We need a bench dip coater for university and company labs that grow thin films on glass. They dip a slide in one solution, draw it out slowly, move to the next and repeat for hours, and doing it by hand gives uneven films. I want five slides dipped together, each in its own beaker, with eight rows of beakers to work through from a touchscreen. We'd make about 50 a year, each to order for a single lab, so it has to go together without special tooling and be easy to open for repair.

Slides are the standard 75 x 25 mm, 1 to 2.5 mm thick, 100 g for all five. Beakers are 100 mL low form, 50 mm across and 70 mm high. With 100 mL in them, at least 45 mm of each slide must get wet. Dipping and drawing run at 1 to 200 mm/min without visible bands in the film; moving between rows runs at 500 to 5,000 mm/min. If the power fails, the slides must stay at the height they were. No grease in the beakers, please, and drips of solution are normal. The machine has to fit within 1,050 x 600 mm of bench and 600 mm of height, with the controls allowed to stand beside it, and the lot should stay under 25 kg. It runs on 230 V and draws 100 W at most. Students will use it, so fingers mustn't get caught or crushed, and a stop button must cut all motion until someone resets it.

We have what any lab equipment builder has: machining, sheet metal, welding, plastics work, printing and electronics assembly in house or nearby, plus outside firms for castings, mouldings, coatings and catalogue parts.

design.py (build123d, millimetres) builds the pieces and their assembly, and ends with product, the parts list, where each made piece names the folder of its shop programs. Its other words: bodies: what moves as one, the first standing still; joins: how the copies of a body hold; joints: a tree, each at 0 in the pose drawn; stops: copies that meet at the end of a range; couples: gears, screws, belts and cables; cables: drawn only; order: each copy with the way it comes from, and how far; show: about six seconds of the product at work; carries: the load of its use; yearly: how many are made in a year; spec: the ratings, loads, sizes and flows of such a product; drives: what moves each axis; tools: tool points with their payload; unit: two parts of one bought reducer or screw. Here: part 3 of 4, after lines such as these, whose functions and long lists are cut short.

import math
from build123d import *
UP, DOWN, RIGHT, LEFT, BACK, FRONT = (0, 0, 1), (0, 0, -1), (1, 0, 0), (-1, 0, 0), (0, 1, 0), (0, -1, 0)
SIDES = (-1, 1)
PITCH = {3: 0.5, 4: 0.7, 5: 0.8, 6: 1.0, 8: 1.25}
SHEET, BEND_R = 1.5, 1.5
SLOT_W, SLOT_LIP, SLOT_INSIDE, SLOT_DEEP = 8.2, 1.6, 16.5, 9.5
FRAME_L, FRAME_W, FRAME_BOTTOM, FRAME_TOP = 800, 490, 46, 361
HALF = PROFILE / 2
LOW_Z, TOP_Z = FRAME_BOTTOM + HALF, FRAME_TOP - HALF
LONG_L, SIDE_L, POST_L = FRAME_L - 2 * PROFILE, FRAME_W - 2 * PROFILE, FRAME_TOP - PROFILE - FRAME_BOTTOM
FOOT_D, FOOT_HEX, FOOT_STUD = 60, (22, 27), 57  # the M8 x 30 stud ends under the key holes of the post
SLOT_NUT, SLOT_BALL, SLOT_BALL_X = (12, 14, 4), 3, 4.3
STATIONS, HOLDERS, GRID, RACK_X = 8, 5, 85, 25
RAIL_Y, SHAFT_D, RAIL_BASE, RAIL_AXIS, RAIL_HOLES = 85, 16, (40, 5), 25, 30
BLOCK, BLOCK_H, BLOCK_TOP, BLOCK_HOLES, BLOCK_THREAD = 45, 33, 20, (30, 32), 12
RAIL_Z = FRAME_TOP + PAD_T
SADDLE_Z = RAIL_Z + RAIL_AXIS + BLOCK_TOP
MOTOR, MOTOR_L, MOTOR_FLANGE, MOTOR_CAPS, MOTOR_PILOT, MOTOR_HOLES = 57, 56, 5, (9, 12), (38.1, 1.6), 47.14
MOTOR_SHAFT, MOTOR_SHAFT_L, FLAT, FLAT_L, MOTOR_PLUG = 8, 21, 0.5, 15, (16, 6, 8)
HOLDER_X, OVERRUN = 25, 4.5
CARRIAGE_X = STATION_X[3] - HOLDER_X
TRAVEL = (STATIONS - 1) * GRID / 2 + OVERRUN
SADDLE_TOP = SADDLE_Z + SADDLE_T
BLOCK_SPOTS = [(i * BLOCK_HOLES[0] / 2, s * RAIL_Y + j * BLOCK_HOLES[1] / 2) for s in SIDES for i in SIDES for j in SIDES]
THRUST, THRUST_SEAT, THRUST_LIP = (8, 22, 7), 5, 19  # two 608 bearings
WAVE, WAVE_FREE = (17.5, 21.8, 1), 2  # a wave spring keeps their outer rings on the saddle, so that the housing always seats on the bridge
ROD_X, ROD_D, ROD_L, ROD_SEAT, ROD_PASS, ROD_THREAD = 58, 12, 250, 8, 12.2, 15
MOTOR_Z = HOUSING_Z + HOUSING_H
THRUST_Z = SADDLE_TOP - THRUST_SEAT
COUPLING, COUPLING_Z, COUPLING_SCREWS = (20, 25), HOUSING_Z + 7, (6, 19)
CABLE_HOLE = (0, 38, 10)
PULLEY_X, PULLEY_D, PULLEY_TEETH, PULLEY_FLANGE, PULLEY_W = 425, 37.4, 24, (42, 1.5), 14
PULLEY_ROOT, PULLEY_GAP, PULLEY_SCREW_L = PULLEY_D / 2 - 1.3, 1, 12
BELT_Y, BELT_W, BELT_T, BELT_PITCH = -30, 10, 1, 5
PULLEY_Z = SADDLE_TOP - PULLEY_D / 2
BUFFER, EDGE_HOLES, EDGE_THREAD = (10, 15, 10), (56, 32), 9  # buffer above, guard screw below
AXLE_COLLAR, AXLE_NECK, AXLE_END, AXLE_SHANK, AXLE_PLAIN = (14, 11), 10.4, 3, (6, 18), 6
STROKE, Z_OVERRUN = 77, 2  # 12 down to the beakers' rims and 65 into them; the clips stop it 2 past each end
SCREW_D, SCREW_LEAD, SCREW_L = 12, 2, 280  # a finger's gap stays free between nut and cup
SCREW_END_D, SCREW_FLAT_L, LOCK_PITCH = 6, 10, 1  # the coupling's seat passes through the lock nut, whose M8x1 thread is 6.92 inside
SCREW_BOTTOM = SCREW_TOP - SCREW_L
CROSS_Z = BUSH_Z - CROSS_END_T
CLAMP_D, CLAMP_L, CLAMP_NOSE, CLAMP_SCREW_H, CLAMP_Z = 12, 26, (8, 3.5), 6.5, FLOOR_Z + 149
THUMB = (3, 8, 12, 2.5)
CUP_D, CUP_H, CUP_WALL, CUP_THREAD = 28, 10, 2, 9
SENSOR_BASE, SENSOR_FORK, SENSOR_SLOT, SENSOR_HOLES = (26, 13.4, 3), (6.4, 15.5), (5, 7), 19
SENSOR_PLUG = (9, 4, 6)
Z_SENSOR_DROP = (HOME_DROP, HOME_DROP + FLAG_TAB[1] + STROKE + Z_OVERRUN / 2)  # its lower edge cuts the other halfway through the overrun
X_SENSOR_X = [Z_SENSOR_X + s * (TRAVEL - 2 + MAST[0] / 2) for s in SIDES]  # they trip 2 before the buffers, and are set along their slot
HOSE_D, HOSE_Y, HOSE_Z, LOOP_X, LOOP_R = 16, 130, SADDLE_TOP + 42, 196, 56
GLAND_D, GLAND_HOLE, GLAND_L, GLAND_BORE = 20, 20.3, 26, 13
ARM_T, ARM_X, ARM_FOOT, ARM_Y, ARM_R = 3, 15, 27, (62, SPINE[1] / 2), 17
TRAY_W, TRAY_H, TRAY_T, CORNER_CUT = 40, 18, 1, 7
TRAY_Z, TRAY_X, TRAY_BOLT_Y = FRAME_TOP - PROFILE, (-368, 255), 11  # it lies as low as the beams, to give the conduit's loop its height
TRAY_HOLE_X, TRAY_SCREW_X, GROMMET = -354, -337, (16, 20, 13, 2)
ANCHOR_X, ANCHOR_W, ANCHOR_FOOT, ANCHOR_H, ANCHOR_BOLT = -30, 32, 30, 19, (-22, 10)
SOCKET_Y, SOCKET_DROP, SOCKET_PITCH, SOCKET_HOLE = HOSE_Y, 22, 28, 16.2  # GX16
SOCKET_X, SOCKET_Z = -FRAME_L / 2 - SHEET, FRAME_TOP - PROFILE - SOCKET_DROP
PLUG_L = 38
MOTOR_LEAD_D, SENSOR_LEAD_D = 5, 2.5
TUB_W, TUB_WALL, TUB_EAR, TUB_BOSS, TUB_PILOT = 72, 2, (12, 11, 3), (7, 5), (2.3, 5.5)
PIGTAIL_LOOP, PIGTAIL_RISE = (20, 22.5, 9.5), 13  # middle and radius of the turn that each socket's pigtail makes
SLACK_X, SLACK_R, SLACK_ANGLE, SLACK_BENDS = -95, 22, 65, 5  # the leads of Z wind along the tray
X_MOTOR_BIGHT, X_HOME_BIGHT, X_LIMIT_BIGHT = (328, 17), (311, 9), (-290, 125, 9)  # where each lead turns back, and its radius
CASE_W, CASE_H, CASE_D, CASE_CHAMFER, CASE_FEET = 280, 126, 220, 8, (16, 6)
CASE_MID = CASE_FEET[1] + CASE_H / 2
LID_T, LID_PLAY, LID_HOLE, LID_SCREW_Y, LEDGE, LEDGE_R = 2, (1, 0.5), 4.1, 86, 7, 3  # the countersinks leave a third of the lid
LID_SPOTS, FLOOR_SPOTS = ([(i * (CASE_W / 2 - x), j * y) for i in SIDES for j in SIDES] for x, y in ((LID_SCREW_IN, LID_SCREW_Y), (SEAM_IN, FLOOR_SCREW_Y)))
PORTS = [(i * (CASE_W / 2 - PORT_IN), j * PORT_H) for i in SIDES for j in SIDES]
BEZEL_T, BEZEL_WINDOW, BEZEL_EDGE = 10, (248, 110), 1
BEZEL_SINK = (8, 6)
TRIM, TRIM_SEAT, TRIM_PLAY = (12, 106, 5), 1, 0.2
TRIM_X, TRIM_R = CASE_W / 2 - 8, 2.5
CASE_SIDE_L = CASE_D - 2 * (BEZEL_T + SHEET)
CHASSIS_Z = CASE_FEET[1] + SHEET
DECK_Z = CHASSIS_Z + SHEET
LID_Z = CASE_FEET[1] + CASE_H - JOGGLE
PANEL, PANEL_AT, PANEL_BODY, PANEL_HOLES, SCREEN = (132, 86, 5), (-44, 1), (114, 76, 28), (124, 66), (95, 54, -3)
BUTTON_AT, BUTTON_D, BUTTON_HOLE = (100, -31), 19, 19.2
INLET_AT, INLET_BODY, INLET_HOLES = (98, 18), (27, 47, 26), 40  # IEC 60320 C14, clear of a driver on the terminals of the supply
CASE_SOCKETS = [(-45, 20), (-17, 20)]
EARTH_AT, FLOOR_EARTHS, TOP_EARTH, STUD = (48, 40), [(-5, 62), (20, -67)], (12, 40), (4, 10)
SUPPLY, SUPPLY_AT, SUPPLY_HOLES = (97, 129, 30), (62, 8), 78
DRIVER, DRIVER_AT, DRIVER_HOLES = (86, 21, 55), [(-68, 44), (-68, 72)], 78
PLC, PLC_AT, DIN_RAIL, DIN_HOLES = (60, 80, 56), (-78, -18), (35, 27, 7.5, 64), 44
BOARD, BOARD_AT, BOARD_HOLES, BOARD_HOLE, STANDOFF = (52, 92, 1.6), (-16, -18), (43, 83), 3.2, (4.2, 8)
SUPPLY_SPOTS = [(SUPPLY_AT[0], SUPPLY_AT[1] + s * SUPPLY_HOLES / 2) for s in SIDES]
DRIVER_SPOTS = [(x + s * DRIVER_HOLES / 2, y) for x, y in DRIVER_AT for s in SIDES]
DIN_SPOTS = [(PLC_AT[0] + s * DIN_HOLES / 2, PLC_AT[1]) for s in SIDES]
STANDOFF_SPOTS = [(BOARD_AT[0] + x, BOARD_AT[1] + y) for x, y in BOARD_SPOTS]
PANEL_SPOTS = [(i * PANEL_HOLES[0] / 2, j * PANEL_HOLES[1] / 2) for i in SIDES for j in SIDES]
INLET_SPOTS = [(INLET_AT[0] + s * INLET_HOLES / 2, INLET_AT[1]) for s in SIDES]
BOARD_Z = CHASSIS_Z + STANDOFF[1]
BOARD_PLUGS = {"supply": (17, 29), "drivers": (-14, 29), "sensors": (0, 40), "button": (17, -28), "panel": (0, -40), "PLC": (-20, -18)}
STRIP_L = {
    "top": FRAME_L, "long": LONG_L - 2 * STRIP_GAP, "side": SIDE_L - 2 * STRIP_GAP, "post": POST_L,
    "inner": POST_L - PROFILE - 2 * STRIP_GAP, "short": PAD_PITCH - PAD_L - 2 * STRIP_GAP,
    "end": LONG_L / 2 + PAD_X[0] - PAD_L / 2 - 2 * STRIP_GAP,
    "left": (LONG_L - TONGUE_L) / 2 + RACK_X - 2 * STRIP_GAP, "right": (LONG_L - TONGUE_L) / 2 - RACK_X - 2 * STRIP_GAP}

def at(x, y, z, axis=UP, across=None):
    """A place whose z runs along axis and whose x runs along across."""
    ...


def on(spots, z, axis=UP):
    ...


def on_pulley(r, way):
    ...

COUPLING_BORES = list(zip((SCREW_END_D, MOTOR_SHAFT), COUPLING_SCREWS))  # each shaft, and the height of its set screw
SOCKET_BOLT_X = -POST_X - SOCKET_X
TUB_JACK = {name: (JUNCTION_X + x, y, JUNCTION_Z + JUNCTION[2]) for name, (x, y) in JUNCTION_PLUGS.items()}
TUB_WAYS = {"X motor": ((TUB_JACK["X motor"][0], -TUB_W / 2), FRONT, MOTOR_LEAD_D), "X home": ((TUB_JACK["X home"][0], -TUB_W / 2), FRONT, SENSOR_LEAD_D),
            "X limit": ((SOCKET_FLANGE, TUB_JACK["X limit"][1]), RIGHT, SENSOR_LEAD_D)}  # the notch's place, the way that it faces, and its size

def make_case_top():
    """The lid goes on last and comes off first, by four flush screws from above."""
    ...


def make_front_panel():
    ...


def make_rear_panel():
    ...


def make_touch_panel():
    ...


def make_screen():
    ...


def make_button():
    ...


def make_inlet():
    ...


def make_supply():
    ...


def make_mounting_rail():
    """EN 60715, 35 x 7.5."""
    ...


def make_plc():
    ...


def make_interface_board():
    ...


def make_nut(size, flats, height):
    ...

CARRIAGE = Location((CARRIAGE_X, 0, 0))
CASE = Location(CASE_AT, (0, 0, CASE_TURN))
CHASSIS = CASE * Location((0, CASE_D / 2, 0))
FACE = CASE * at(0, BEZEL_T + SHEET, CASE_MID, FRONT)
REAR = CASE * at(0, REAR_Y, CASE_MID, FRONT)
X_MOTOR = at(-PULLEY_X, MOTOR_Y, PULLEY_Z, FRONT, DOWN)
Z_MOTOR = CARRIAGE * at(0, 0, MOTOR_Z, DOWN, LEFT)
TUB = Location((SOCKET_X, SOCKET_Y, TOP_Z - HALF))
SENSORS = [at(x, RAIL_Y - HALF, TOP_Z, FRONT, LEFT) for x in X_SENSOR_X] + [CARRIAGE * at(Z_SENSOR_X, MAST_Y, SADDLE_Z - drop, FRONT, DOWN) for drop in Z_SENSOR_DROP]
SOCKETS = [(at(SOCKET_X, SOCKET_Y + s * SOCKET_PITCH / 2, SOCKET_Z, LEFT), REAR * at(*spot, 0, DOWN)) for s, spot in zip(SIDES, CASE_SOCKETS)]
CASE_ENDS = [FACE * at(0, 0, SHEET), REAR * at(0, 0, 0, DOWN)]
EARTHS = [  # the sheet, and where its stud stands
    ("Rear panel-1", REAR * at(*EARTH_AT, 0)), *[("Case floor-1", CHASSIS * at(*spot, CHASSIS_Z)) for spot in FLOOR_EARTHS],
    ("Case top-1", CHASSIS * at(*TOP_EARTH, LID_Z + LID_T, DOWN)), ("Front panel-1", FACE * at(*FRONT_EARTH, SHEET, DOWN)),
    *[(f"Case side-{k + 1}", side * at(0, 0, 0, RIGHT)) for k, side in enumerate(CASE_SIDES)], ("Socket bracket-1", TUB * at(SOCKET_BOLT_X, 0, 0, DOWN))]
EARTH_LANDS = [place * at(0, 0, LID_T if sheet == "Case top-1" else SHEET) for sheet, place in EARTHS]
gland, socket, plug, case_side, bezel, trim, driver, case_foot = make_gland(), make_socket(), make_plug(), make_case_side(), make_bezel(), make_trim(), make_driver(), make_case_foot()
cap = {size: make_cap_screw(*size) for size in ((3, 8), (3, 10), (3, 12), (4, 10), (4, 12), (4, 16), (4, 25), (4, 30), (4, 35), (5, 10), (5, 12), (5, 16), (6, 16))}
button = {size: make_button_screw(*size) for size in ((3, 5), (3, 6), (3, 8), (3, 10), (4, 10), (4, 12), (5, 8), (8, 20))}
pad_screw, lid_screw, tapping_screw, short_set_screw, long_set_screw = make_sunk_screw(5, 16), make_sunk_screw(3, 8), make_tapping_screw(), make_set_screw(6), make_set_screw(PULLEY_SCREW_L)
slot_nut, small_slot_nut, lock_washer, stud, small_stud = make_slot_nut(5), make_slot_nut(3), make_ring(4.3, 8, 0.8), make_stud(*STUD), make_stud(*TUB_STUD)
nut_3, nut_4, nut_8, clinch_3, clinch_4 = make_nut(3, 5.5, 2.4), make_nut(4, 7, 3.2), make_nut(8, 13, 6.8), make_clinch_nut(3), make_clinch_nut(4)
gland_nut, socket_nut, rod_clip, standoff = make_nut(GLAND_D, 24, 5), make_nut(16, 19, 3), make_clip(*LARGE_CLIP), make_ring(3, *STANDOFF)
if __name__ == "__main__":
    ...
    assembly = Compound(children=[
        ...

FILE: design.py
        *[CHASSIS * place * clinch_3 for place in on(FLOOR_SPOTS, DECK_Z)],  # Seam nut
        *[CHASSIS * place * button[3, 6] for place in on(FLOOR_SPOTS, CHASSIS_Z - SHEET, DOWN)],  # Seam screw
        CHASSIS * at(0, 0, LID_Z) * make_case_top(),  # Case top-1
        *[CHASSIS * place * clinch_3 for place in on(LID_SPOTS, LID_Z - SHEET, DOWN)],  # Lid nut
        *[CHASSIS * place * lid_screw for place in on(LID_SPOTS, LID_Z + LID_T)],  # Lid screw
        FACE * make_front_panel(),  # Front panel-1
        REAR * make_rear_panel(),  # Rear panel-1
        *[place * bezel for place in CASE_ENDS],  # Bezel
        *[end * place * clinch_4 for end in CASE_ENDS for place in on(PORTS, -2 * SHEET, DOWN)],  # Case nut
        *[end * place * cap[4, 10] for end in CASE_ENDS for place in on(PORTS, BEZEL_T - BEZEL_SINK[1])],  # Case screw
        *[FACE * at(s * TRIM_X, 0, SHEET + BEZEL_T - TRIM_SEAT) * trim for s in SIDES],  # Trim
        *[CHASSIS * at(i * (CASE_W / 2 - 18), j * (CASE_SIDE_L / 2 - 20), CASE_FEET[1]) * case_foot for i in SIDES for j in SIDES],  # Case foot
        FACE * at(*PANEL_AT, SHEET) * make_touch_panel(),  # Touch panel-1
        FACE * at(PANEL_AT[0] + SCREEN[2], PANEL_AT[1], SHEET + PANEL[2] - 2) * make_screen(),  # Screen-1
        *[FACE * Location(PANEL_AT) * place * button[3, 5] for place in on(PANEL_SPOTS, 0, DOWN)],  # Panel screw
        FACE * at(*BUTTON_AT, SHEET) * make_button(),  # Stop button-1
        FACE * at(*BUTTON_AT, 0, DOWN) * make_nut(BUTTON_D, 22, 3),  # Button nut-1
        REAR * at(*INLET_AT, 0, DOWN) * make_inlet(),  # Mains inlet-1
        *[REAR * place * button[3, 8] for place in on(INLET_SPOTS, -3, DOWN)],  # Inlet screw
        *[REAR * place * nut_3 for place in on(INLET_SPOTS, SHEET)],  # Inlet nut
        *[place * stud for _, place in EARTHS],  # Earth stud
        *[land * lock_washer for land in EARTH_LANDS],  # Earth lock washer
        *[land * at(0, 0, 0.8) * nut_4 for land in EARTH_LANDS],  # Earth nut
        CHASSIS * at(*SUPPLY_AT, DECK_Z, UP, LEFT) * make_supply(),  # Power supply-1
        *[CHASSIS * place * button[3, 6] for place in on(SUPPLY_SPOTS + DIN_SPOTS, CHASSIS_Z, DOWN)],  # Chassis screw
        *[CHASSIS * place * driver for place in on(DRIVER_AT, DECK_Z)],  # Stepper driver
        *[CHASSIS * place * button[3, 8] for place in on(DRIVER_SPOTS, CHASSIS_Z, DOWN)],  # Driver screw
        *[CHASSIS * place * nut_3 for place in on(DIN_SPOTS, DECK_Z + 1) + on(DRIVER_SPOTS, DECK_Z + 3)],  # Chassis nut
        CHASSIS * at(*PLC_AT, DECK_Z) * make_mounting_rail(),  # Mounting rail-1
        CHASSIS * at(*PLC_AT, DECK_Z) * make_plc(),  # PLC-1
        *[CHASSIS * place * standoff for place in on(STANDOFF_SPOTS, CHASSIS_Z)],  # Standoff
        CHASSIS * at(*BOARD_AT, BOARD_Z) * make_interface_board(),  # Interface board-1
        *[CHASSIS * place * button[3, 6] for place in on(STANDOFF_SPOTS, BOARD_Z + BOARD[2])],  # Board screw
    ])


def listed(names):
    return [names] if isinstance(names, str) else list(names)


def copies(name, *numbers):
    """copies("Post", 4) gives Post-1 to Post-4; copies("Post", 2, 3) gives Post-2 and Post-3."""
    first, last = numbers if len(numbers) == 2 else (1, numbers[0])
    return [f"{name}-{k}" for k in range(first, last + 1)]


def made(names, material, finish, **more):
    return {name: {"folder": name.lower().replace(" ", "_"), "material": material, "finish": finish, **more} for name in listed(names)}


def bought(name, sold_as, finish=None, **more):
    return {name: {"bought": sold_as, **({"finish": finish} if finish else {}), **more}}


def thread(male, d, start, end, pitch=None):
    return {"male": male, "d": d, "pitch": pitch or PITCH[d], "from": list(start), "to": list(end)}


def connector(name, pins):
    """A keyed GX16 socket and its plug."""
    return {**bought(f"{name} socket", f"panel socket GX16, {pins} pins, 5 A", "nickel", material="zinc", grams=9,
                     threads=[thread(True, 16, (0, 0, 0), (0, 0, -7), 1), thread(True, 16, (0, 0, 2), (0, 0, 8), 1)]),
            **bought(f"{name} plug", f"cable plug GX16, {pins} pins, 5 A", "nickel", material="zinc", grams=16, threads=[thread(False, 16, (0, 0, 3), (0, 0, 8), 1)])}


def standard(finish, sizes):
    return {name: {"bought": size, "finish": finish} for name, size in sizes.items()}


def put(names, way=None, travel=None, **more):
    return {"put": listed(names), **({"from": list(way), "travel": travel} if way else {}), **more}


def group(name, *steps):
    return {"group": name, "steps": list(steps)}


def earth_stud(k, way):
    """The stud is pressed in from the far side; washer and nut go on from the side that it points to."""
    return put(f"Earth stud-{k}", tuple(-Vector(way)), 12), put(f"Earth lock washer-{k}", way, 12), put(f"Earth nut-{k}", way, 12)


def way_of(place, way):
    return tuple(round(v, 6) for v in (place * Location(way)).position - place.position)


def cable(d, finish, *legs):
    """Each leg is a body, the place that its points are measured in, and (point, direction) pairs."""
    return {"d": d, "finish": finish, "through": [[body, list((place * Location(point)).position), list(way_of(place, way))] for body, place, *stops in legs for point, way in stops]}


def hop(d, finish, start, end, height):
    """A lead that rises from one terminal in the control box and drops onto another."""
    across = Vector(end[0] - start[0], end[1] - start[1]).normalized()
    return cable(d, finish, ("frame", CHASSIS, (start, UP), (((start[0] + end[0]) / 2, (start[1] + end[1]) / 2, height), tuple(across)), (end, DOWN)))


PROFILE_AL, PLATE_AL, SHEET_AL, STAINLESS = "aluminium 6063-T6", "aluminium 6061-T6", "aluminium 5052-H32", "stainless steel 303"
POLYPROPYLENE = "polypropylene (PP)"
SILVER, BLACK, CASE_GREY, PANEL_GREY = "aluminium", "black plastic", "#c3c6ca paint", "#97a5b2 paint"
STEPPER = "stepper motor NEMA 23 57x56, shaft 8 x 21 with flat, 1.8 deg, 24 V 2 A 0.9 N m"
LEAD_SCREW = f"lead screw Tr{SCREW_D}x{SCREW_LEAD} x {SCREW_L} with machined end and bronze flange nut"
TOUCH_PANEL = "touch panel 4.3 inch 24 V 5 W, with M3 brass inserts"
WORLD, IN, OUT = Location(), way_of(CASE, BACK), way_of(CASE, FRONT)
CASE_LEFT, CASE_RIGHT = way_of(CASE, LEFT), way_of(CASE, RIGHT)

MOTOR_PARTS = ("Motor front", "Motor stator", "Motor rear", "Motor rotor")
MOTOR_LEAD = (0, MOTOR / 2 + MOTOR_PLUG[1], MOTOR_CAPS[1] / 2 - MOTOR_L)
SENSOR_LEAD = (0, SENSOR_BASE[1] / 2 + SENSOR_PLUG[1], SENSOR_PLUG[2] / 2)
TRAY_FLOOR = TRAY_Z + TRAY_T
GLAND_Z, LOOP_Z = TRAY_FLOOR + ANCHOR_H, TRAY_FLOOR + HOSE_D / 2 + LOOP_R
CORES = [("Z motor", MOTOR_LEAD_D, HOSE_Y - 2.6), ("Z home", SENSOR_LEAD_D, HOSE_Y + 1.6), ("Z limit", SENSOR_LEAD_D, HOSE_Y + 4.3)]  # side by side in the conduit
SLOT_Z, UNDER_BEAM = TOP_Z - HALF + 6, TOP_Z - HALF - 3
TUB_PINS = [(11, s * SOCKET_PITCH / 2, -SOCKET_DROP) for s in SIDES]
PLUG_Z = BOARD_Z + BOARD[2]
JACK = {name: (BOARD_AT[0] + x, BOARD_AT[1] + y, PLUG_Z) for name, (x, y) in BOARD_PLUGS.items()}
SUPPLY_TERMINAL = {name: (SUPPLY_AT[0] + x, SUPPLY_AT[1] + SUPPLY[1] / 2 - 7, DECK_Z + SUPPLY[2] - 10) for name, x in (("24 V", -25), ("0 V", -16), ("earth", 8), ("neutral", 17), ("live", 26))}
PLC_TERMINAL = [(PLC_AT[0] + x, PLC_AT[1] + s * (PLC[1] / 2 - 6), DECK_Z + PLC[2] - 10) for x, s in ((-20, -1), (-20, 1), (-8, 1), (5, -1))]
DRIVER_TERMINAL = [[(x + dx, y, DECK_Z + DRIVER[2]) for dx in (-16, 10, 23)] for x, y in DRIVER_AT]
INNER_REAR, INNER_FRONT = CASE_SIDE_L / 2, -CASE_SIDE_L / 2
PINS = [(x, INNER_REAR - 9.5, CASE_MID + z) for x, z in CASE_SOCKETS]
INLET_PIN = {name: (INLET_AT[0] + x, INNER_REAR + SHEET - INLET_BODY[2], CASE_MID + INLET_AT[1] + z) for name, x, z in (("earth", -8, 14), ("neutral", -4, -10), ("live", 6, -10))}
MAINS_LOOP = (94, 8, 16)  # its middle, its front and its radius
PANEL_BACK = INNER_FRONT - SHEET + PANEL_BODY[2]
BUTTON_BACK = (BUTTON_AT[0], INNER_FRONT - SHEET + 34, CASE_MID + BUTTON_AT[1])
SIDE_INSERTS = {f"Case side-{k // 2 + 1}": [copies("Lid nut", k, k + 1), copies("Case nut", k, k + 1), copies("Case nut", k + 4, k + 5)] for k in (1, 3)}
REAR_STUD, MAIN_STUD, FLOOR_STUD, LID_EARTH, FRONT_STUD, LEFT_STUD, RIGHT_STUD = (place for _, place in EARTHS[:-1])


def case_side_group(k, inward):
    side = f"Case side-{k}"
    lid, front, rear = SIDE_INSERTS[side]
    return group(f"side {k}", put(side), put(lid, DOWN, 10), put(front, IN, 10), put(rear, OUT, 10), *earth_stud(5 + k, inward))


def leaves(stud):
    return "frame", stud, ((0, 0, STUD[1]), UP)


def reaches(stud):
    return "frame", stud, ((0, 0, STUD[1]), DOWN)


def in_box(*stops):
    return "frame", CHASSIS, *stops


def earth(*legs):
    return cable(2.5, "green plastic", *legs)  # really green and yellow, with a ring lug under the nut of each stud


def mains(name, colour, beside):
    """Live and neutral lie side by side in a loop over the supply, which pays out when the rear panel is taken off."""
    (_, _, high), (x, y, z), (middle, front, r) = INLET_PIN[name], SUPPLY_TERMINAL[name], MAINS_LOOP
    loop = [((front + r, high), FRONT), ((front, high - r), DOWN), ((front + r, high - 2 * r), BACK)]
    return cable(2.5, colour, in_box((INLET_PIN[name], FRONT), *[((middle + beside, *spot), way) for spot, way in loop], ((x, y - r, z + r), BACK), ((x, y, z), DOWN)))


def link(k):
    """A link cable, from a plug on the frame to its plug behind the control box."""
    frame, box = SOCKETS[k]
    return cable(7, "#c9cbcc plastic", ("frame", frame, ((0, 0, PLUG_L), UP)),
                 ("frame", WORLD, ((-505 + 14 * k, 142 + 20 * k, 262), (-0.55, 0.15, -0.8)), ((-596 + 18 * k, 172 + 10 * k, 130), (-0.45, -0.1, -0.9))),
                 ("frame", box, ((0, 0, PLUG_L), DOWN)))


def conduit():
    return cable(HOSE_D, BLACK, ("carriage", CARRIAGE, ((ARM_X + 10, HOSE_Y, HOSE_Z), RIGHT), ((ARM_X + 45, HOSE_Y, HOSE_Z), RIGHT)),
                 ("frame", WORLD, ((110, HOSE_Y, HOSE_Z - 3), (1, 0, -0.07)),
                  *[((LOOP_X + LOOP_R * math.sin(a), HOSE_Y, LOOP_Z + LOOP_R * math.cos(a)), (math.cos(a), 0, -math.sin(a))) for a in map(math.radians, range(20, 181, 40))],
                  ((ANCHOR_X + 120, HOSE_Y, LOOP_Z - LOOP_R), LEFT), ((ANCHOR_X + GLAND_L, HOSE_Y, GLAND_Z), LEFT), ((ANCHOR_X + 10, HOSE_Y, GLAND_Z), LEFT)))


def into_conduit(k):
    """The three leads of the Z axis turn into the moving gland side by side."""
    y, turn = CORES[k][2], HOSE_Y - 25
    return ((turn - y, turn, HOSE_Z - 16), (0, 0.9, 0.4)), ((0, y, HOSE_Z), RIGHT), ((ARM_X + 8, y, HOSE_Z), RIGHT)


def z_motor_lead():
    return cable(MOTOR_LEAD_D, "black rubber", ("carriage", Z_MOTOR, (MOTOR_LEAD, BACK)), ("carriage", CARRIAGE, ((-4, 56, MOTOR_Z + 28), (-0.1, 0, -1)), ((-16, 72, HOSE_Z - 8), (-0.3, 0.7, -0.6)), *into_conduit(0)))


def z_sensor_lead(k):
    x, y, z = CABLE_HOLE[0] + 3.4 * k - 1.7, CABLE_HOLE[1], SADDLE_Z - Z_SENSOR_DROP[k]
    return cable(SENSOR_LEAD_D, "black rubber", ("carriage", SENSORS[2 + k], (SENSOR_LEAD, BACK)),
                 ("carriage", CARRIAGE, ((x, y, z + 12), UP), ((x, y, SADDLE_TOP + 2), UP), ((-20 - 3 * k, 68, SADDLE_TOP + 17), (-0.4, 0.9, 0)), *into_conduit(1 + k)))


def onto_junction(name, drop):
    """The last straight of a lead, down onto its plug on the junction board."""
    x, y, z = TUB_JACK[name]
    return "frame", TUB, ((x, y, z + drop), DOWN), ((x, y, z), DOWN)


def through_notch(name):
    (x, y), (i, j, _), d = TUB_WAYS[name]
    return "frame", TUB, *[((x + i * out, y + j * out, -SHEET - d / 2), (-i, -j, 0)) for out in (6, -TUB_WALL / 2)]


def pigtail(side, name):
    """One turn above the plugs, which pays out when the tub is let down."""
    (x, y, r), rise = PIGTAIL_LOOP, PIGTAIL_RISE / 4
    turn = [((x + r * math.sin(a), side * (y - r * math.cos(a)), k * rise - SOCKET_DROP), (math.cos(a), side * math.sin(a), math.sin(a / 2) / 4))
            for k, a in enumerate(map(math.radians, range(0, 361, 90)))]
    return cable(3, "grey plastic", ("frame", TUB, (TUB_PINS[SIDES.index(side)], RIGHT), *turn), onto_junction(name, 15))


def winding(beside, z):
    """From wall to wall of the tray, in arcs; this slack slides through the grommet when the tub is let down."""
    most = math.radians(SLACK_ANGLE)
    for k in range(2 * SLACK_BENDS + 1):
        a, swing = -most * math.sin(k * math.pi / 2), SLACK_R * (1 - math.cos(most)) * math.cos(k * math.pi / 2)
        yield (SLACK_X - k * SLACK_R * math.sin(most) + beside * math.sin(a), HOSE_Y + swing + beside * math.cos(a), z), (-math.cos(a), math.sin(a), 0)


def tray_lead(k):
    """From the fixed end of the conduit, along the tray and down through its grommet."""
    (name, d, y), r = CORES[k], 18
    return cable(d, "black rubber", ("frame", WORLD, ((ANCHOR_X + 8, y, GLAND_Z), LEFT), ((ANCHOR_X - 20, y, GLAND_Z), LEFT), *winding(y - HOSE_Y, TRAY_FLOOR + d / 2),
                                     ((TRAY_HOLE_X + r, y, TRAY_FLOOR + 2 + r), LEFT), ((TRAY_HOLE_X, y, TRAY_FLOOR + 2), DOWN), ((TRAY_HOLE_X, y, TRAY_Z - 6), DOWN)), onto_junction(name, 3))


def x_home_lead():
    """Its slack hangs under the rear beam."""
    (z, r), start, x = X_HOME_BIGHT, (SENSORS[0] * Location(SENSOR_LEAD)).position, SOCKET_X + TUB_JACK["X home"][0]
    return cable(SENSOR_LEAD_D, "black rubber", ("frame", SENSORS[0], (SENSOR_LEAD, BACK)), ("frame", WORLD, ((start.X, start.Y, z), DOWN), ((x, start.Y + r, z), UP)),
                 through_notch("X home"), onto_junction("X home", 16))


def x_limit_lead():
    """It goes straight into the lower slot of the rear beam, where a strip keeps it; its slack lies under the tray."""
    x, past_strip, (turn_x, turn_y, r) = X_SENSOR_X[1], (sum(X_SENSOR_X) - STRIP_L["side"]) / 2 - 10, X_LIMIT_BIGHT
    return cable(SENSOR_LEAD_D, "black rubber", ("frame", SENSORS[1], (SENSOR_LEAD, BACK)),
                 ("frame", WORLD, ((x - 8, RAIL_Y - 13, UNDER_BEAM - 2), (-0.8, 0.6, 0)), ((x - 32, RAIL_Y, UNDER_BEAM + 1), (-1, 0, 0.2)), ((x - 60, RAIL_Y, SLOT_Z), LEFT), ((past_strip, RAIL_Y, SLOT_Z), LEFT),
                  ((past_strip - 30, RAIL_Y, UNDER_BEAM), LEFT), ((turn_x, RAIL_Y + HALF, UNDER_BEAM), BACK), ((turn_x, turn_y, UNDER_BEAM), BACK), ((turn_x - 2 * r, turn_y, UNDER_BEAM), FRONT)),
                 through_notch("X limit"), onto_junction("X limit", 22))


def x_motor_lead():
    """Its slack hangs beside the left side rail, between the crosshead and the tub."""
    x, y, (z, r) = SOCKET_X + TUB_JACK["X motor"][0], (X_MOTOR * Location(MOTOR_LEAD)).position.Y, X_MOTOR_BIGHT
    return cable(MOTOR_LEAD_D, "light grey plastic", ("frame", X_MOTOR, (MOTOR_LEAD, BACK)),
                 ("frame", WORLD, ((x, y, FRAME_TOP + 14), DOWN), ((x, y, z), DOWN), ((x, y + r, z - r), BACK)), through_notch("X motor"), onto_junction("X motor", 13))


product = {
    "name": "Multi-position gantry dip coater",
    "yearly": 50,
    "pieces": {
        **made(["Top rail", "Long rail", "Top side rail", "Low side rail", "Post"], PROFILE_AL, SILVER),
        **made([f"{kind.title()} strip" for kind in STRIP_L], "PVC", BLACK, flexible=True),
        **made(["Rail pad", "Motor bracket", "Idler bracket", "Idler wheel", "Saddle", "Belt clamp", "Rod bridge", "Motor housing", "Crosshead", "Clamp bar", "Sensor mast"], PLATE_AL, SILVER),
        **made(["Rack floor", "Sensor vane", "Lift flag", "Hose arm", "Hose anchor", "Hose tray", "Socket bracket", "Case floor"], SHEET_AL, SILVER),
        **made(["Motor hood", "Idler hood", "Cover cheek"], POLYPROPYLENE, BLACK),
        **made("Beaker plate", POLYPROPYLENE, "#dfe3e5 plastic"),
        **made(["Rack spacer", "Nip guard"], POLYPROPYLENE, "white plastic"),
        **made("Idler axle", STAINLESS, "stainless steel", threads=[thread(True, 6, (0, 0, -AXLE_PLAIN), (0, 0, -AXLE_SHANK[1]))]),
        **made("Guide rod", "hardened shaft steel", "chrome"),
        **made("Holder stem", STAINLESS, "stainless steel"),
        **made("Sample clamp", STAINLESS, "blackened steel"),
        **made("Drip cup", "acetal (POM)", "white plastic"),
        **made(["Case side", "Case top"], SHEET_AL, CASE_GREY),
        **made(["Front panel", "Rear panel"], SHEET_AL, PANEL_GREY),
        **made("Bezel", "ABS", "#a9b1ba plastic"),
        **made("Trim", "PA12", "#56616b paint"),
        **made("Junction cover", "PA12", "light grey plastic"),
        **made(["Interface board", "Junction board"], "FR4", "green"),

        **bought("End cap", "end cap for profile 30x30", BLACK, material="PA6", grams=3),
        **bought("Levelling foot", "levelling foot 60, steel stud M8x30", BLACK, material="PA6-GF30", grams=45, threads=[thread(True, 8, (0, 0, FOOT_HEX[1]), (0, 0, FOOT_STUD))]),
        **bought("Slot nut", "T-slot nut M5, slot 8, with sprung ball", "zinc steel", material="steel", grams=5, threads=[thread(False, 5, (0, 0, SLOT_LIP - 0.3), (0, 0, -SLOT_NUT[2]))]),
        **bought("Small slot nut", "T-slot nut M3, slot 8, with sprung ball", "zinc steel", material="steel", grams=6, threads=[thread(False, 3, (0, 0, SLOT_LIP - 0.3), (0, 0, -SLOT_NUT[2]))]),
        **bought("Beaker", "beaker 100 mL low form", "clear", material="glass", grams=42),
        **bought("Slide", "microscope slide 75x25x1", "clear", material="glass", grams=4.7),
        **bought("Guide rail", "linear guide SBR16 x 800 with open ball block SBR16UU", "chrome", material="steel", grams=1900),
        **bought("Guide block", "linear guide SBR16 x 800 with open ball block SBR16UU", SILVER, material="aluminium", grams=150,
                 threads=[thread(False, 5, (x, y - RAIL_Y, BLOCK_TOP), (x, y - RAIL_Y, BLOCK_TOP - BLOCK_THREAD)) for x, y in BLOCK_SPOTS[4:]]),
        **bought("Motor front", STEPPER, SILVER, material="aluminium", grams=70),
        **bought("Motor stator", STEPPER, "black paint", material="steel", grams=360),
        **bought("Motor rear", STEPPER, SILVER, material="aluminium", grams=70),
        **bought("Motor rotor", STEPPER, "steel", material="steel", grams=180),
        **bought("Pulley", "timing pulley T5, 24 teeth, 10 wide, without hub, bore 8", SILVER, material="aluminium", grams=42,
                 threads=[thread(False, 4, *(on_pulley(r, way).position for r in (PULLEY_ROOT, MOTOR_SHAFT / 2))) for way in (BACK, LEFT)]),
        **bought("Belt", "timing belt T5 x 10, steel cord, open, 1715 long", "#e6e6dc rubber", material="TPU", grams=40),
        **bought("Buffer", "rubber buffer 10x15 with M4x10 stud", "black rubber", material="rubber NR", grams=3, threads=[thread(True, 4, (0, 0, 0), (0, 0, -BUFFER[2]))]),
        **bought("Coupling", f"flexible beam coupling 20x25, bores {SCREW_END_D} and {MOTOR_SHAFT}", SILVER, material="aluminium", grams=17,
                 threads=[thread(False, 4, (0, COUPLING[0] / 2, z), (0, d / 2, z)) for d, z in COUPLING_BORES]),
        **bought("Lead screw", LEAD_SCREW, "stainless steel", material="stainless steel 304", grams=196,
                 threads=[thread(True, 8, (0, 0, 2 * THRUST[2] - 1.5 * LOCK_PITCH), (0, 0, COUPLING_Z - THRUST_Z), LOCK_PITCH),
                          thread(False, 4, (0, 0, SCREW_BOTTOM - THRUST_Z), (0, 0, SCREW_BOTTOM - THRUST_Z + CUP_THREAD))]),
        **bought("Lead nut", LEAD_SCREW, "bronze", material="phosphor bronze", grams=52),
        **bought("Wave spring", f"wave spring {WAVE[0]}x{WAVE[1]} for bearing 608, free height {WAVE_FREE}, 40 N at {WAVE[2]}", "stainless steel", material="stainless spring steel 301", grams=0.3),
        **bought("Bushing", "flanged linear ball bushing LMK12UU", "steel", material="steel", grams=68),
        **bought("Thumb screw", "knurled thumb screw M3x8 with nylon tip", "stainless steel", material="stainless steel 303", grams=2.6, threads=[thread(True, THUMB[0], (0, 0, 0), (0, 0, -THUMB[1]))]),
        **bought("Slot sensor", "slot photo sensor 24 V 35 mA NPN, with keyed socket", BLACK, material="PBT-GF30", grams=3),
        **bought("Grommet", "rubber grommet 16", "black rubber", material="rubber EPDM", grams=1),
        **bought("Gland", "conduit gland M20 for 16 conduit, with cable strain relief", BLACK, material="PA6", grams=9, threads=[thread(True, GLAND_D, (0, 0, 0), (0, 0, -9), 1.5)]),
        **bought("Gland nut", "lock nut M20x1.5", BLACK, material="PA6", grams=2, threads=[thread(False, GLAND_D, (0, 0, 0), (0, 0, 5), 1.5)]),
        **connector("Motor", 8),
        **connector("Signal", 7),
        **bought("Socket nut", "panel nut M16x1", "nickel", material="zinc", grams=2, threads=[thread(False, 16, (0, 0, 0), (0, 0, 3), 1)]),
        **bought("Touch panel", TOUCH_PANEL, "#2b3544 plastic", material="ABS", grams=200, threads=[thread(False, 3, (x, y, 0), (x, y, PANEL[2] - 1)) for x, y in PANEL_SPOTS]),
        **bought("Screen", TOUCH_PANEL, "#2458b0 plastic", material="glass", grams=20),
        **bought("Stop button", "latching push button switch 19, normally closed, 24 V 3 A", BLACK, material="PA6", grams=14, threads=[thread(True, BUTTON_D, (0, 0, 0), (0, 0, -14), 1)]),
        **bought("Button nut", "panel nut M19x1", "nickel", material="brass", grams=3, threads=[thread(False, BUTTON_D, (0, 0, 0), (0, 0, 3), 1)]),
        **bought("Mains inlet", "mains inlet IEC C14 250 V with double-pole switch and 2 A fuse", BLACK, material="PA6-GF30 V0", grams=40),
        **bought("Power supply", "enclosed power supply 230 V to 24 V 4.5 A", SILVER, material="aluminium", grams=330, threads=[thread(False, 3, (0, s * SUPPLY_HOLES / 2, 0), (0, s * SUPPLY_HOLES / 2, 6)) for s in SIDES]),
        **bought("Stepper driver", "microstep driver 24 V 2.2 A, adjustable from 0.3, with resonance damping", BLACK, material="aluminium", grams=100),
        **bought("PLC", "PLC 24 V 4 W, 8 inputs, 6 transistor outputs, with rail clip", "light grey plastic", material="PC-ABS V0", grams=160),
        **bought("Earth lock washer", "toothed lock washer DIN 6798 A M4", "zinc steel", material="spring steel", grams=0.2),
        **bought("Mounting rail", "mounting rail EN 60715 35x7.5", "zinc steel", material="steel", grams=22),
        **standard(BLACK, {"Case foot": "FOOT 16x6"}),
        **standard(CASE_GREY, {"Lid screw": "ISO10642 M3x8"}),  # its flush head is painted like the lid
        **standard("blackened steel", {"Foot nut": "ISO4032 M8"}),
        **standard("stainless steel", {
            "Frame screw": "ISO7380 M8x20", "Floor screw": "ISO4762 M5x10", "Spacer screw": "ISO7380 M4x12", "Pad screw": "ISO10642 M5x16", "Rail screw": "ISO4762 M5x12",
            "Bracket screw": "ISO4762 M5x16", "Motor screw": "ISO4762 M4x12", "Pulley screw": "ISO4026 M4x12", "Axle washer": "ISO7089 M6", "Axle nut": "ISO4032 M6", "Jack screw": "ISO4762 M4x35",
            "Idler inner ring": "BEARING 688", "Idler outer ring": "BEARING 688", "Idler clip": "DIN6799 6", "Hood screw": "ISO7380 M3x10", "Block screw": "ISO4762 M5x12", "Belt screw": "ISO4762 M4x12",
            "Housing screw": "ISO4762 M4x30", "Screw inner ring": "BEARING 608", "Screw outer ring": "BEARING 608", "Lock nut": "ISO4035 M8x1", "Coupling screw": "ISO4026 M4x6", "Cup screw": "ISO7380 M4x10",
            "Rod screw": "ISO4762 M6x16", "Rod clip": "DIN6799 9", "Nut screw": "ISO4762 M3x12", "Bushing screw": "ISO4762 M4x10", "Flag screw": "ISO4762 M3x8", "Bar screw": "ISO4762 M4x25",
            "Stem screw": "ISO4762 M3x10", "Guard screw": "ISO7380 M4x10", "Mast screw": "ISO4762 M4x16", "Vane screw": "ISO7380 M3x6", "Arm screw": "ISO7380 M4x10",
            "Sensor screw": "ISO4762 M3x8", "Sheet screw": "ISO7380 M5x8", "Anchor screw": "ISO7380 M3x6", "Anchor nut": "ISO4032 M3",
            "Tray screw": "ISO7380 M3x6", "Tray nut": "ISO4032 M3", "Cover stud": "STUD M3x8", "Cover nut": "ISO4032 M3", "Junction screw": "TAPPING 2.9x6.5",
            "Seam nut": "CLINCH M3", "Seam screw": "ISO7380 M3x6", "Lid nut": "CLINCH M3", "Case nut": "CLINCH M4",
            "Case screw": "ISO4762 M4x10", "Panel screw": "ISO7380 M3x5", "Inlet screw": "ISO7380 M3x8", "Inlet nut": "ISO4032 M3", "Earth stud": "STUD M4x10",
            "Earth nut": "ISO4032 M4", "Chassis screw": "ISO7380 M3x6", "Driver screw": "ISO7380 M3x8", "Chassis nut": "ISO4032 M3", "Standoff": "STANDOFF M3x8",
            "Board screw": "ISO7380 M3x6"}),
    },
    "bodies": {
        "frame": [],
        "carriage": ["Saddle-1", "Rod bridge-1", "Motor housing-1", "Motor front-2", "Motor stator-2", "Motor rear-2", "Sensor mast-1", "Hose arm-1", "Gland-1", "Gland nut-1",
                     *copies("Guide block", 2), *copies("Block screw", 8), *copies("Belt clamp", 2), *copies("Belt screw", 4), *copies("Housing screw", 4), *copies("Screw outer ring", 2),
                     *copies("Motor screw", 5, 8), *copies("Guide rod", 2), *copies("Rod screw", 2), *copies("Rod clip", 4), *copies("Arm screw", 2), *copies("Slot sensor", 3, 4),
                     *copies("Sensor screw", 5, 8), *copies("Mast screw", 2), "Sensor vane-1", *copies("Vane screw", 2), "Wave spring-1", *copies("Drip cup", 2, 3), *copies("Cup screw", 2, 3)],
        "lift": ["Crosshead-1", "Lead nut-1", "Lift flag-1", "Clamp bar-1", *copies("Nut screw", 4), *copies("Bushing", 2), *copies("Bushing screw", 8), *copies("Flag screw", 2), *copies("Bar screw", 2),
                 *copies("Holder stem", HOLDERS), *copies("Stem screw", HOLDERS), *copies("Sample clamp", HOLDERS), *copies("Thumb screw", 2 * HOLDERS), *copies("Slide", HOLDERS)],
        "X rotor": ["Motor rotor-1", "Pulley-1", *copies("Pulley screw", 2)],
        "idler": ["Idler wheel-1", *copies("Idler outer ring", 2)],
        "Z rotor": ["Motor rotor-2", "Coupling-1", "Lead screw-1", "Lock nut-1", "Drip cup-1", "Cup screw-1", *copies("Coupling screw", 2), *copies("Screw inner ring", 2)],
    },
    "joins": [
        *[[f"End cap-{k + 1}", f"Top rail-{k // 2 + 1}", "press"] for k in range(4)],
        *[[strip, bar, "snap"] for strips, bars in (
            (copies("Top strip", 2), copies("Top rail", 2)), (copies("Long strip", 4), copies("Long rail", 4)),
            (copies("Side strip", 7), copies("Low side rail", 2) + copies("Top side rail", 2) + copies("Low side rail", 2) + ["Long rail-4"]),
            (copies("Post strip", 8), copies("Post", 4) * 2), (copies("Inner strip", 4), copies("Post", 4)),
            (copies("Short strip", 13), ["Long rail-3"] * 4 + ["Long rail-4"] * 4 + ["Top side rail-1"] * 2 + ["Top side rail-2"] * 3),
            (copies("End strip", 2), copies("Long rail", 3, 4)), (copies("Left strip", 2), copies("Long rail", 2)), (copies("Right strip", 2), copies("Long rail", 2))) for strip, bar in zip(strips, bars)],
        *[[beaker, "Rack floor-1", "rests"] for beaker in copies("Beaker", STATIONS * HOLDERS)],
        *[[ring, "Idler wheel-1", "press"] for ring in copies("Idler outer ring", 2)],
        ["Cover cheek-1", "Motor hood-1", "glue"], ["Cover cheek-2", "Idler hood-1", "glue"], ["Cover cheek-3", "Idler hood-1", "glue"],  # really welded with hot air
        ["Grommet-1", "Socket bracket-1", "snap"],
        ["Screen-1", "Touch panel-1", "glue"],  # bonded by its maker
        *[[trim, "Bezel-1", "glue"] for trim in copies("Trim", 2)],  # by adhesive tape, so that they peel off the case screws
        *[[f"Case foot-{k + 1}", f"Case side-{k // 2 + 1}", "glue"] for k in range(4)],  # self-adhesive
        # Self-clinching standoffs, nuts and studs
        *[[insert, "Case floor-1", "press"] for insert in copies("Standoff", 4) + copies("Seam nut", 4)],
        *[[insert, side, "press"] for side, inserts in SIDE_INSERTS.items() for insert in sum(inserts, [])],
        *[[stud, "Socket bracket-1", "press"] for stud in copies("Cover stud", 2)],
        *[[f"Earth stud-{k + 1}", sheet, "press"] for k, (sheet, _) in enumerate(EARTHS)],
        ["PLC-1", "Mounting rail-1", "clamp"],  # by its own rail clip
    ],
    "joints": [
        {"name": "X", "type": "slide", "on": "frame", "moves": "carriage", "at": [CARRIAGE_X, -RAIL_Y, RAIL_Z + RAIL_AXIS], "axis": RIGHT, "range": [-TRAVEL - CARRIAGE_X, TRAVEL - CARRIAGE_X]},
        {"name": "Z", "type": "slide", "on": "carriage", "moves": "lift", "at": [CARRIAGE_X - ROD_X, 0, CROSS_Z], "axis": UP, "range": [-STROKE - Z_OVERRUN, Z_OVERRUN]},
        {"name": "X motor", "type": "hinge", "on": "frame", "moves": "X rotor", "at": [-PULLEY_X, BELT_Y, PULLEY_Z], "axis": BACK},
        {"name": "X idler", "type": "hinge", "on": "frame", "moves": "idler", "at": [PULLEY_X, BELT_Y, PULLEY_Z], "axis": BACK},
        {"name": "Z motor", "type": "hinge", "on": "carriage", "moves": "Z rotor", "at": [CARRIAGE_X, 0, THRUST_Z + THRUST[2]], "axis": UP},
    ],
    "stops": [
        {"joint": "X", "at": -TRAVEL - CARRIAGE_X, "between": ["Saddle-1", "Buffer-1"]}, {"joint": "X", "at": TRAVEL - CARRIAGE_X, "between": ["Saddle-1", "Buffer-2"]},
        {"joint": "Z", "at": Z_OVERRUN, "between": ["Bushing-1", "Rod clip-1"]}, {"joint": "Z", "at": -STROKE - Z_OVERRUN, "between": ["Bushing-1", "Rod clip-3"]},
    ],
    "couples": [
        {"follows": "X motor", "drive": "X", "ratio": 360 / (PULLEY_TEETH * BELT_PITCH), "between": ["Pulley-1", "Belt clamp-1"], "belt": "Belt-1"},
        {"follows": "X idler", "drive": "X motor", "between": ["Idler wheel-1", "Pulley-1"], "belt": "Belt-1"},
        {"follows": "Z motor", "drive": "Z", "ratio": -360 / SCREW_LEAD, "between": ["Lead screw-1", "Lead nut-1"], "unit": True},
    ],
    # X runs on 32 microsteps and ramps at 0.2 m/s2, under 1 N for the carriage's 3.6 kg, so that it doesn't ring on its motor
    # Z lifts 15 N. Its driver is set to 0.35 A, where the motor stalls at 0.16 N m: under 150 N at the nut, with a screw that is 28 % efficient
    "drives": [
        {"joint": "X", "by": ["Motor stator-1", "Motor rotor-1"], "rated": 30, "peak": 45, "speed": 5000 / 60},
        {"joint": "Z", "by": ["Motor stator-2", "Motor rotor-2"], "rated": 100, "peak": 150, "speed": 200 / 60},
    ],
    "carries": [{"on": ["Rack floor-1"], "newtons": 40}],  # forty beakers of solution
    "tools": [{"on": "Sample clamp-3", "at": [CARRIAGE_X + HOLDER_X, 0, CLAMP_Z], "payload_kg": 0.1}],
    # Mains, 230 V, 0.5 A: live and neutral from the inlet, through its switch and its 2 A fuse, to the supply's shrouded terminals, which are open from above with the lid off.
    # They are 150 long, with insulated receptacles, and shrunk into one sleeve, so that each holds the other if it comes loose. No 24 V lead passes them.
    # Earth: inlet to the rear panel's stud, and on to the floor and through the 7-pin link to the frame; from the floor to the supply, the lid, the front panel and both sides.
    # The rear panel's earth lead is 200 long, so that the panel can stand 100 off with all three on; the lid's is 300 long, so that it can lean beside the open box.
    # The 24 V pigtails of both panels unplug at the board and the drivers. Fuses, plugs and the drivers' switches are all reached from above.
    # Every sheet of the box has a clinched stud of its own, with toothed washer and nut on a land that is masked from the paint. The supply's 0 V is earthed too.
    # 24 V, 4.5 A: supply to the interface board, which fuses it (1 A) and feeds PLC (0.2 A), touch panel (0.2 A) and four sensors (0.15 A).
    # 24 V switched, 3 A: the board's 4 A fuse, relay and MOSFET in series to both drivers. The contact closes with no current; the MOSFET then ramps the drivers up in 7 ms.
    # Pressed, the stop button latches open and turns off both. The relay holds itself, so the drives stay off until the panel's reset key pulses PLC output 4.
    # X motor, 2 A a phase, and Z motor, 0.35 A: drivers 1 and 2, stepped by PLC outputs 0 to 3, through the 8-pin link and the junction board; Z goes on through the conduit.
    # X home, X limit, Z home and Z limit: PLC inputs 0 to 3, through the junction board, the 7-pin link and the interface board.
    # Input 4 reads the stop button, and input 5 whether more than 7 V stand behind the contact. The open relay drains that node and the drivers through 330 ohm, in 0.5 s,
    # and a diode keeps the coil's 24 V from it. If input 5 is still on 1 s after a stop or after power-up, the PLC reports a welded relay and won't reset.
    # The motors have no brake or encoder: steps are counted from home, and the lead screw locks itself.
    # Every motor and sensor lead is ready made, with a keyed plug at both ends, and each socket pin takes one wire, of a pigtail that plugs into the junction board.
    # The leads of Z get their junction housings once they are threaded. All eight plugs go on with the tub let down; as it goes up, the slack is drawn back into the tray and out of the notches.
    # Low-voltage cables have several cores, each drawn as one; the three leads of Z run on inside the conduit, and are drawn up to its ends
    # The conduit is highly flexible corrugated polyurethane. Its loop really rolls along the tray at half the carriage's speed, from 66 to 378; it is drawn fixed to the frame
    "cables": [
        conduit(), z_motor_lead(), z_sensor_lead(0), z_sensor_lead(1), *[tray_lead(k) for k in range(len(CORES))], x_motor_lead(), x_home_lead(), x_limit_lead(),
        *[pigtail(side, name) for side, name in zip(SIDES, ("motors", "signals"))],
        link(0), link(1), mains("neutral", "blue plastic", -1.3), mains("live", "brown plastic", 1.3),
        earth(in_box((INLET_PIN["earth"], FRONT), ((71, 56, 105), LEFT)), reaches(REAR_STUD)),
        earth(leaves(REAR_STUD), in_box(((16, 64, 101), LEFT), ((*PINS[1][:2], PINS[1][2] + 3.6), BACK))),
        earth(leaves(REAR_STUD), in_box(((56, 44, 94), FRONT), ((38, 26, 90), LEFT), ((20, 44, 88), BACK), ((6, 76, 62), DOWN)), reaches(MAIN_STUD)),
        earth(leaves(MAIN_STUD), in_box(((-4, 52, 74), (0, -0.4, 0.9)), ((4, -20, 114), FRONT), ((26, -42, 114), RIGHT), ((48, -20, 112), BACK), ((28, 32, 105), (-0.9, 0.4, 0))), reaches(LID_EARTH)),
        earth(leaves(MAIN_STUD), in_box(((32, 80, 62), RIGHT), (SUPPLY_TERMINAL["earth"], DOWN))),
        earth(leaves(FLOOR_STUD), in_box(((60, -64, CASE_MID), RIGHT), ((108, -68, CASE_MID), RIGHT)), reaches(FRONT_STUD)),
        earth(leaves(FLOOR_STUD), in_box(((-30, -34, 108), (-0.9, 0.4, 0))), reaches(LEFT_STUD)),
        earth(leaves(FLOOR_STUD), in_box(((62, -30, 76), (0.8, 0.6, 0))), reaches(RIGHT_STUD)),
        earth(("frame", TUB, *[((x, TUB_PINS[1][1], 3.5 - SOCKET_DROP), RIGHT) for x in (TUB_PINS[1][0], 19)], ((28, 7, -13), (0, -0.8, 0.6)), ((SOCKET_BOLT_X + STUD[0] / 2, 0, -7), LEFT))),
        hop(2.5, "green plastic", SUPPLY_TERMINAL["0 V"], SUPPLY_TERMINAL["earth"], 44),
        hop(4, "red plastic", SUPPLY_TERMINAL["24 V"], JACK["supply"], 68),
        *[hop(3.5, "red plastic", JACK["drivers"], terminals[1], 90 + 10 * k) for k, terminals in enumerate(DRIVER_TERMINAL)],
        *[hop(3, "grey plastic", PLC_TERMINAL[1 + k], terminals[0], 84 + 10 * k) for k, terminals in enumerate(DRIVER_TERMINAL)],
        hop(4, "grey plastic", JACK["PLC"], PLC_TERMINAL[3], 84),
        *[cable(4, "black rubber", in_box((terminals[2], UP), ((*PINS[0][:2], PINS[0][2] + 2.2 - 4.4 * k), BACK))) for k, terminals in enumerate(DRIVER_TERMINAL)],
        cable(4, "grey plastic", in_box((JACK["sensors"], UP), (PINS[1], BACK))),
        cable(3, "red plastic", in_box((JACK["button"], UP), ((36, -44, 60), RIGHT), ((84, -48, 64), RIGHT), ((BUTTON_BACK[0], BUTTON_BACK[1] + 12, BUTTON_BACK[2] + 12), DOWN), (BUTTON_BACK, FRONT))),
        cable(3, "red plastic", in_box((JACK["panel"], UP), ((JACK["panel"][0], PANEL_BACK, 44), FRONT))),
        cable(3, "grey plastic", in_box((PLC_TERMINAL[0], UP), ((PLC_TERMINAL[0][0], PANEL_BACK, 84), FRONT))),
    ],
    # Medium threadlocker goes on the lock nut, the cup screws, and the set screws of pulley and coupling.
    # Frame screws go in loose and are tightened once the frame is square, through the key holes; one step each
    "order": [
        group("low front", put("Long rail-1"), put(copies("Slot nut", 2), LEFT, LONG_L), put("Frame screw-1", LEFT, 25), put("Frame screw-2", RIGHT, 25)),
        group("low rear", put("Long rail-2"), put(copies("Slot nut", 3, 4), LEFT, LONG_L), put("Frame screw-3", LEFT, 25), put("Frame screw-4", RIGHT, 25)),
        *[group(name, put(bar), put(f"Frame screw-{k}", FRONT, 25), put(f"Frame screw-{k + 1}", BACK, 25)) for name, bar, k in (("low left", "Low side rail-1", 9), ("low right", "Low side rail-2", 11))],
        put("@low front"), put(copies("Post", 2), UP, 40), put(["@low left"], UP, POST_L), put(["@low right"], UP, POST_L), put(copies("Post", 3, 4), UP, 40), put("@low rear", UP, POST_L),
        put(copies("Foot nut", 4), DOWN, 10), put(copies("Levelling foot", 4), DOWN, 40),
        group("rack", put("Rack floor-1"), put(copies("Rack spacer", 8), UP, 10), put(copies("Spacer screw", 8), DOWN, 15), put("Beaker plate-1", UP, 10), put(copies("Spacer screw", 9, 16), UP, 15)),
        put("@rack", UP, POST_L), put(copies("Floor screw", 4), UP, 15),
        put(copies("Frame screw", 17, 20), UP, 25), put(copies("Top rail", 2), LEFT, FRAME_L),
        group("front beam", put("Long rail-3"), put(copies("Slot nut", 5, 9), LEFT, LONG_L), put("Frame screw-5", LEFT, 25), put("Frame screw-6", RIGHT, 25)),
        group("rear beam", put("Long rail-4"), put(copies("Slot nut", 10, 14) + copies("Small slot nut", 4), LEFT, LONG_L), put("Frame screw-7", LEFT, 25), put("Frame screw-8", RIGHT, 25),
              put(copies("Slot sensor", 2), FRONT, 20), put(copies("Sensor screw", 4), FRONT, 20), put("Side strip-7", DOWN, 10)),
        group("top left", put("Top side rail-1"), put(copies("Slot nut", 15, 16) + copies("Slot nut", 21, 22), BACK, SIDE_L), put("Frame screw-13", FRONT, 25), put("Frame screw-14", BACK, 25)),
        group("top right", put("Top side rail-2"), put(copies("Slot nut", 17, 20), BACK, SIDE_L), put("Frame screw-15", FRONT, 25), put("Frame screw-16", BACK, 25)),
        group("sockets", put("Socket bracket-1"), put(copies("Cover stud", 2), UP, 10), *earth_stud(8, DOWN)),
        group("gantry", put("@top left"), put("@front beam", FRONT, SIDE_L / 2), put("@rear beam", BACK, SIDE_L / 2), put("@top right", BACK, SIDE_L),
              put("@sockets", DOWN, 10), put(copies("Sheet screw", 3, 4), DOWN, 15), put(["Motor socket-1", "Signal socket-1"], LEFT, 20), put(["Socket nut-1", "Socket nut-3"], RIGHT, 15)),
        put("@gantry", LEFT, FRAME_L + 10),
        put([*copies("Short strip", 8), "Short strip-13", *copies("End strip", 2)], UP, 10), put("Long strip-3", FRONT, 10), put("Long strip-4", BACK, 10), put(copies("Short strip", 9, 10), RIGHT, 10), put(copies("Short strip", 11, 12), LEFT, 10),
        put(copies("Rail pad", 10), UP, 10), put(copies("Pad screw", 10), UP, 20),
        put(["Guide rail-1", "Guide block-1"], UP, 10), put(["Guide rail-2", "Guide block-2"], UP, 10), put(copies("Rail screw", 20), UP, 40),
        group("lift", put("Crosshead-1"), put(["Lead screw-1", "Lead nut-1"], UP, 160), put(copies("Nut screw", 4), UP, 15), put(copies("Bushing", 2), UP, 60), put(copies("Bushing screw", 8), UP, 15),
              put("Lift flag-1", UP, 10), put(copies("Flag screw", 2), UP, 15), put("Drip cup-1", DOWN, 15), put("Cup screw-1", DOWN, 15)),
        group("mast", put("Sensor mast-1"), put(copies("Slot sensor", 3, 4), FRONT, 10), put(copies("Sensor screw", 5, 8), FRONT, 20), put("Sensor vane-1", BACK, 10), put(copies("Vane screw", 2), BACK, 10)),

        group("carriage", put("Saddle-1"), put(["Screw outer ring-1", "Screw inner ring-1"], UP, 10), put("Rod bridge-1", UP, 10), put(["Screw outer ring-2", "Screw inner ring-2"], UP, 15),
              put("Wave spring-1", UP, 10), put("Motor housing-1", UP, 10), put(copies("Housing screw", 4), DOWN, 35), put("@mast", DOWN, 10), put(copies("Mast screw", 2), UP, 20),
              put(copies("Guide rod", 2), DOWN, 25), put(copies("Rod screw", 2), UP, 20), put(copies("Rod clip", 2), FRONT, 20), put("@lift", DOWN, 160), put(copies("Rod clip", 3, 4), FRONT, 20),
              put(copies("Drip cup", 2, 3), DOWN, 15), put(copies("Cup screw", 2, 3), DOWN, 15),
              put("Lock nut-1", UP, 50), put("Coupling-1", UP, 45), put([f"{part}-2" for part in MOTOR_PARTS], UP, 30), put(copies("Motor screw", 5, 8), UP, 65), put(copies("Coupling screw", 2), BACK, 25)),
        group("X drive", put("Motor bracket-1"), put([f"{part}-1" for part in MOTOR_PARTS], BACK, 30), put(copies("Motor screw", 4), BACK, 65), put("Pulley-1", FRONT, 20),
              put("Pulley screw-1", RIGHT, 18), put("Pulley screw-2", UP, 18), put("Nip guard-1", RIGHT, 10), put(["Buffer-1", "Guard screw-1"], RIGHT, 12)),
        group("idler", put("Idler wheel-1"), put(["Idler outer ring-1", "Idler inner ring-1"], BACK, 15), put(["Idler outer ring-2", "Idler inner ring-2"], FRONT, 15)),
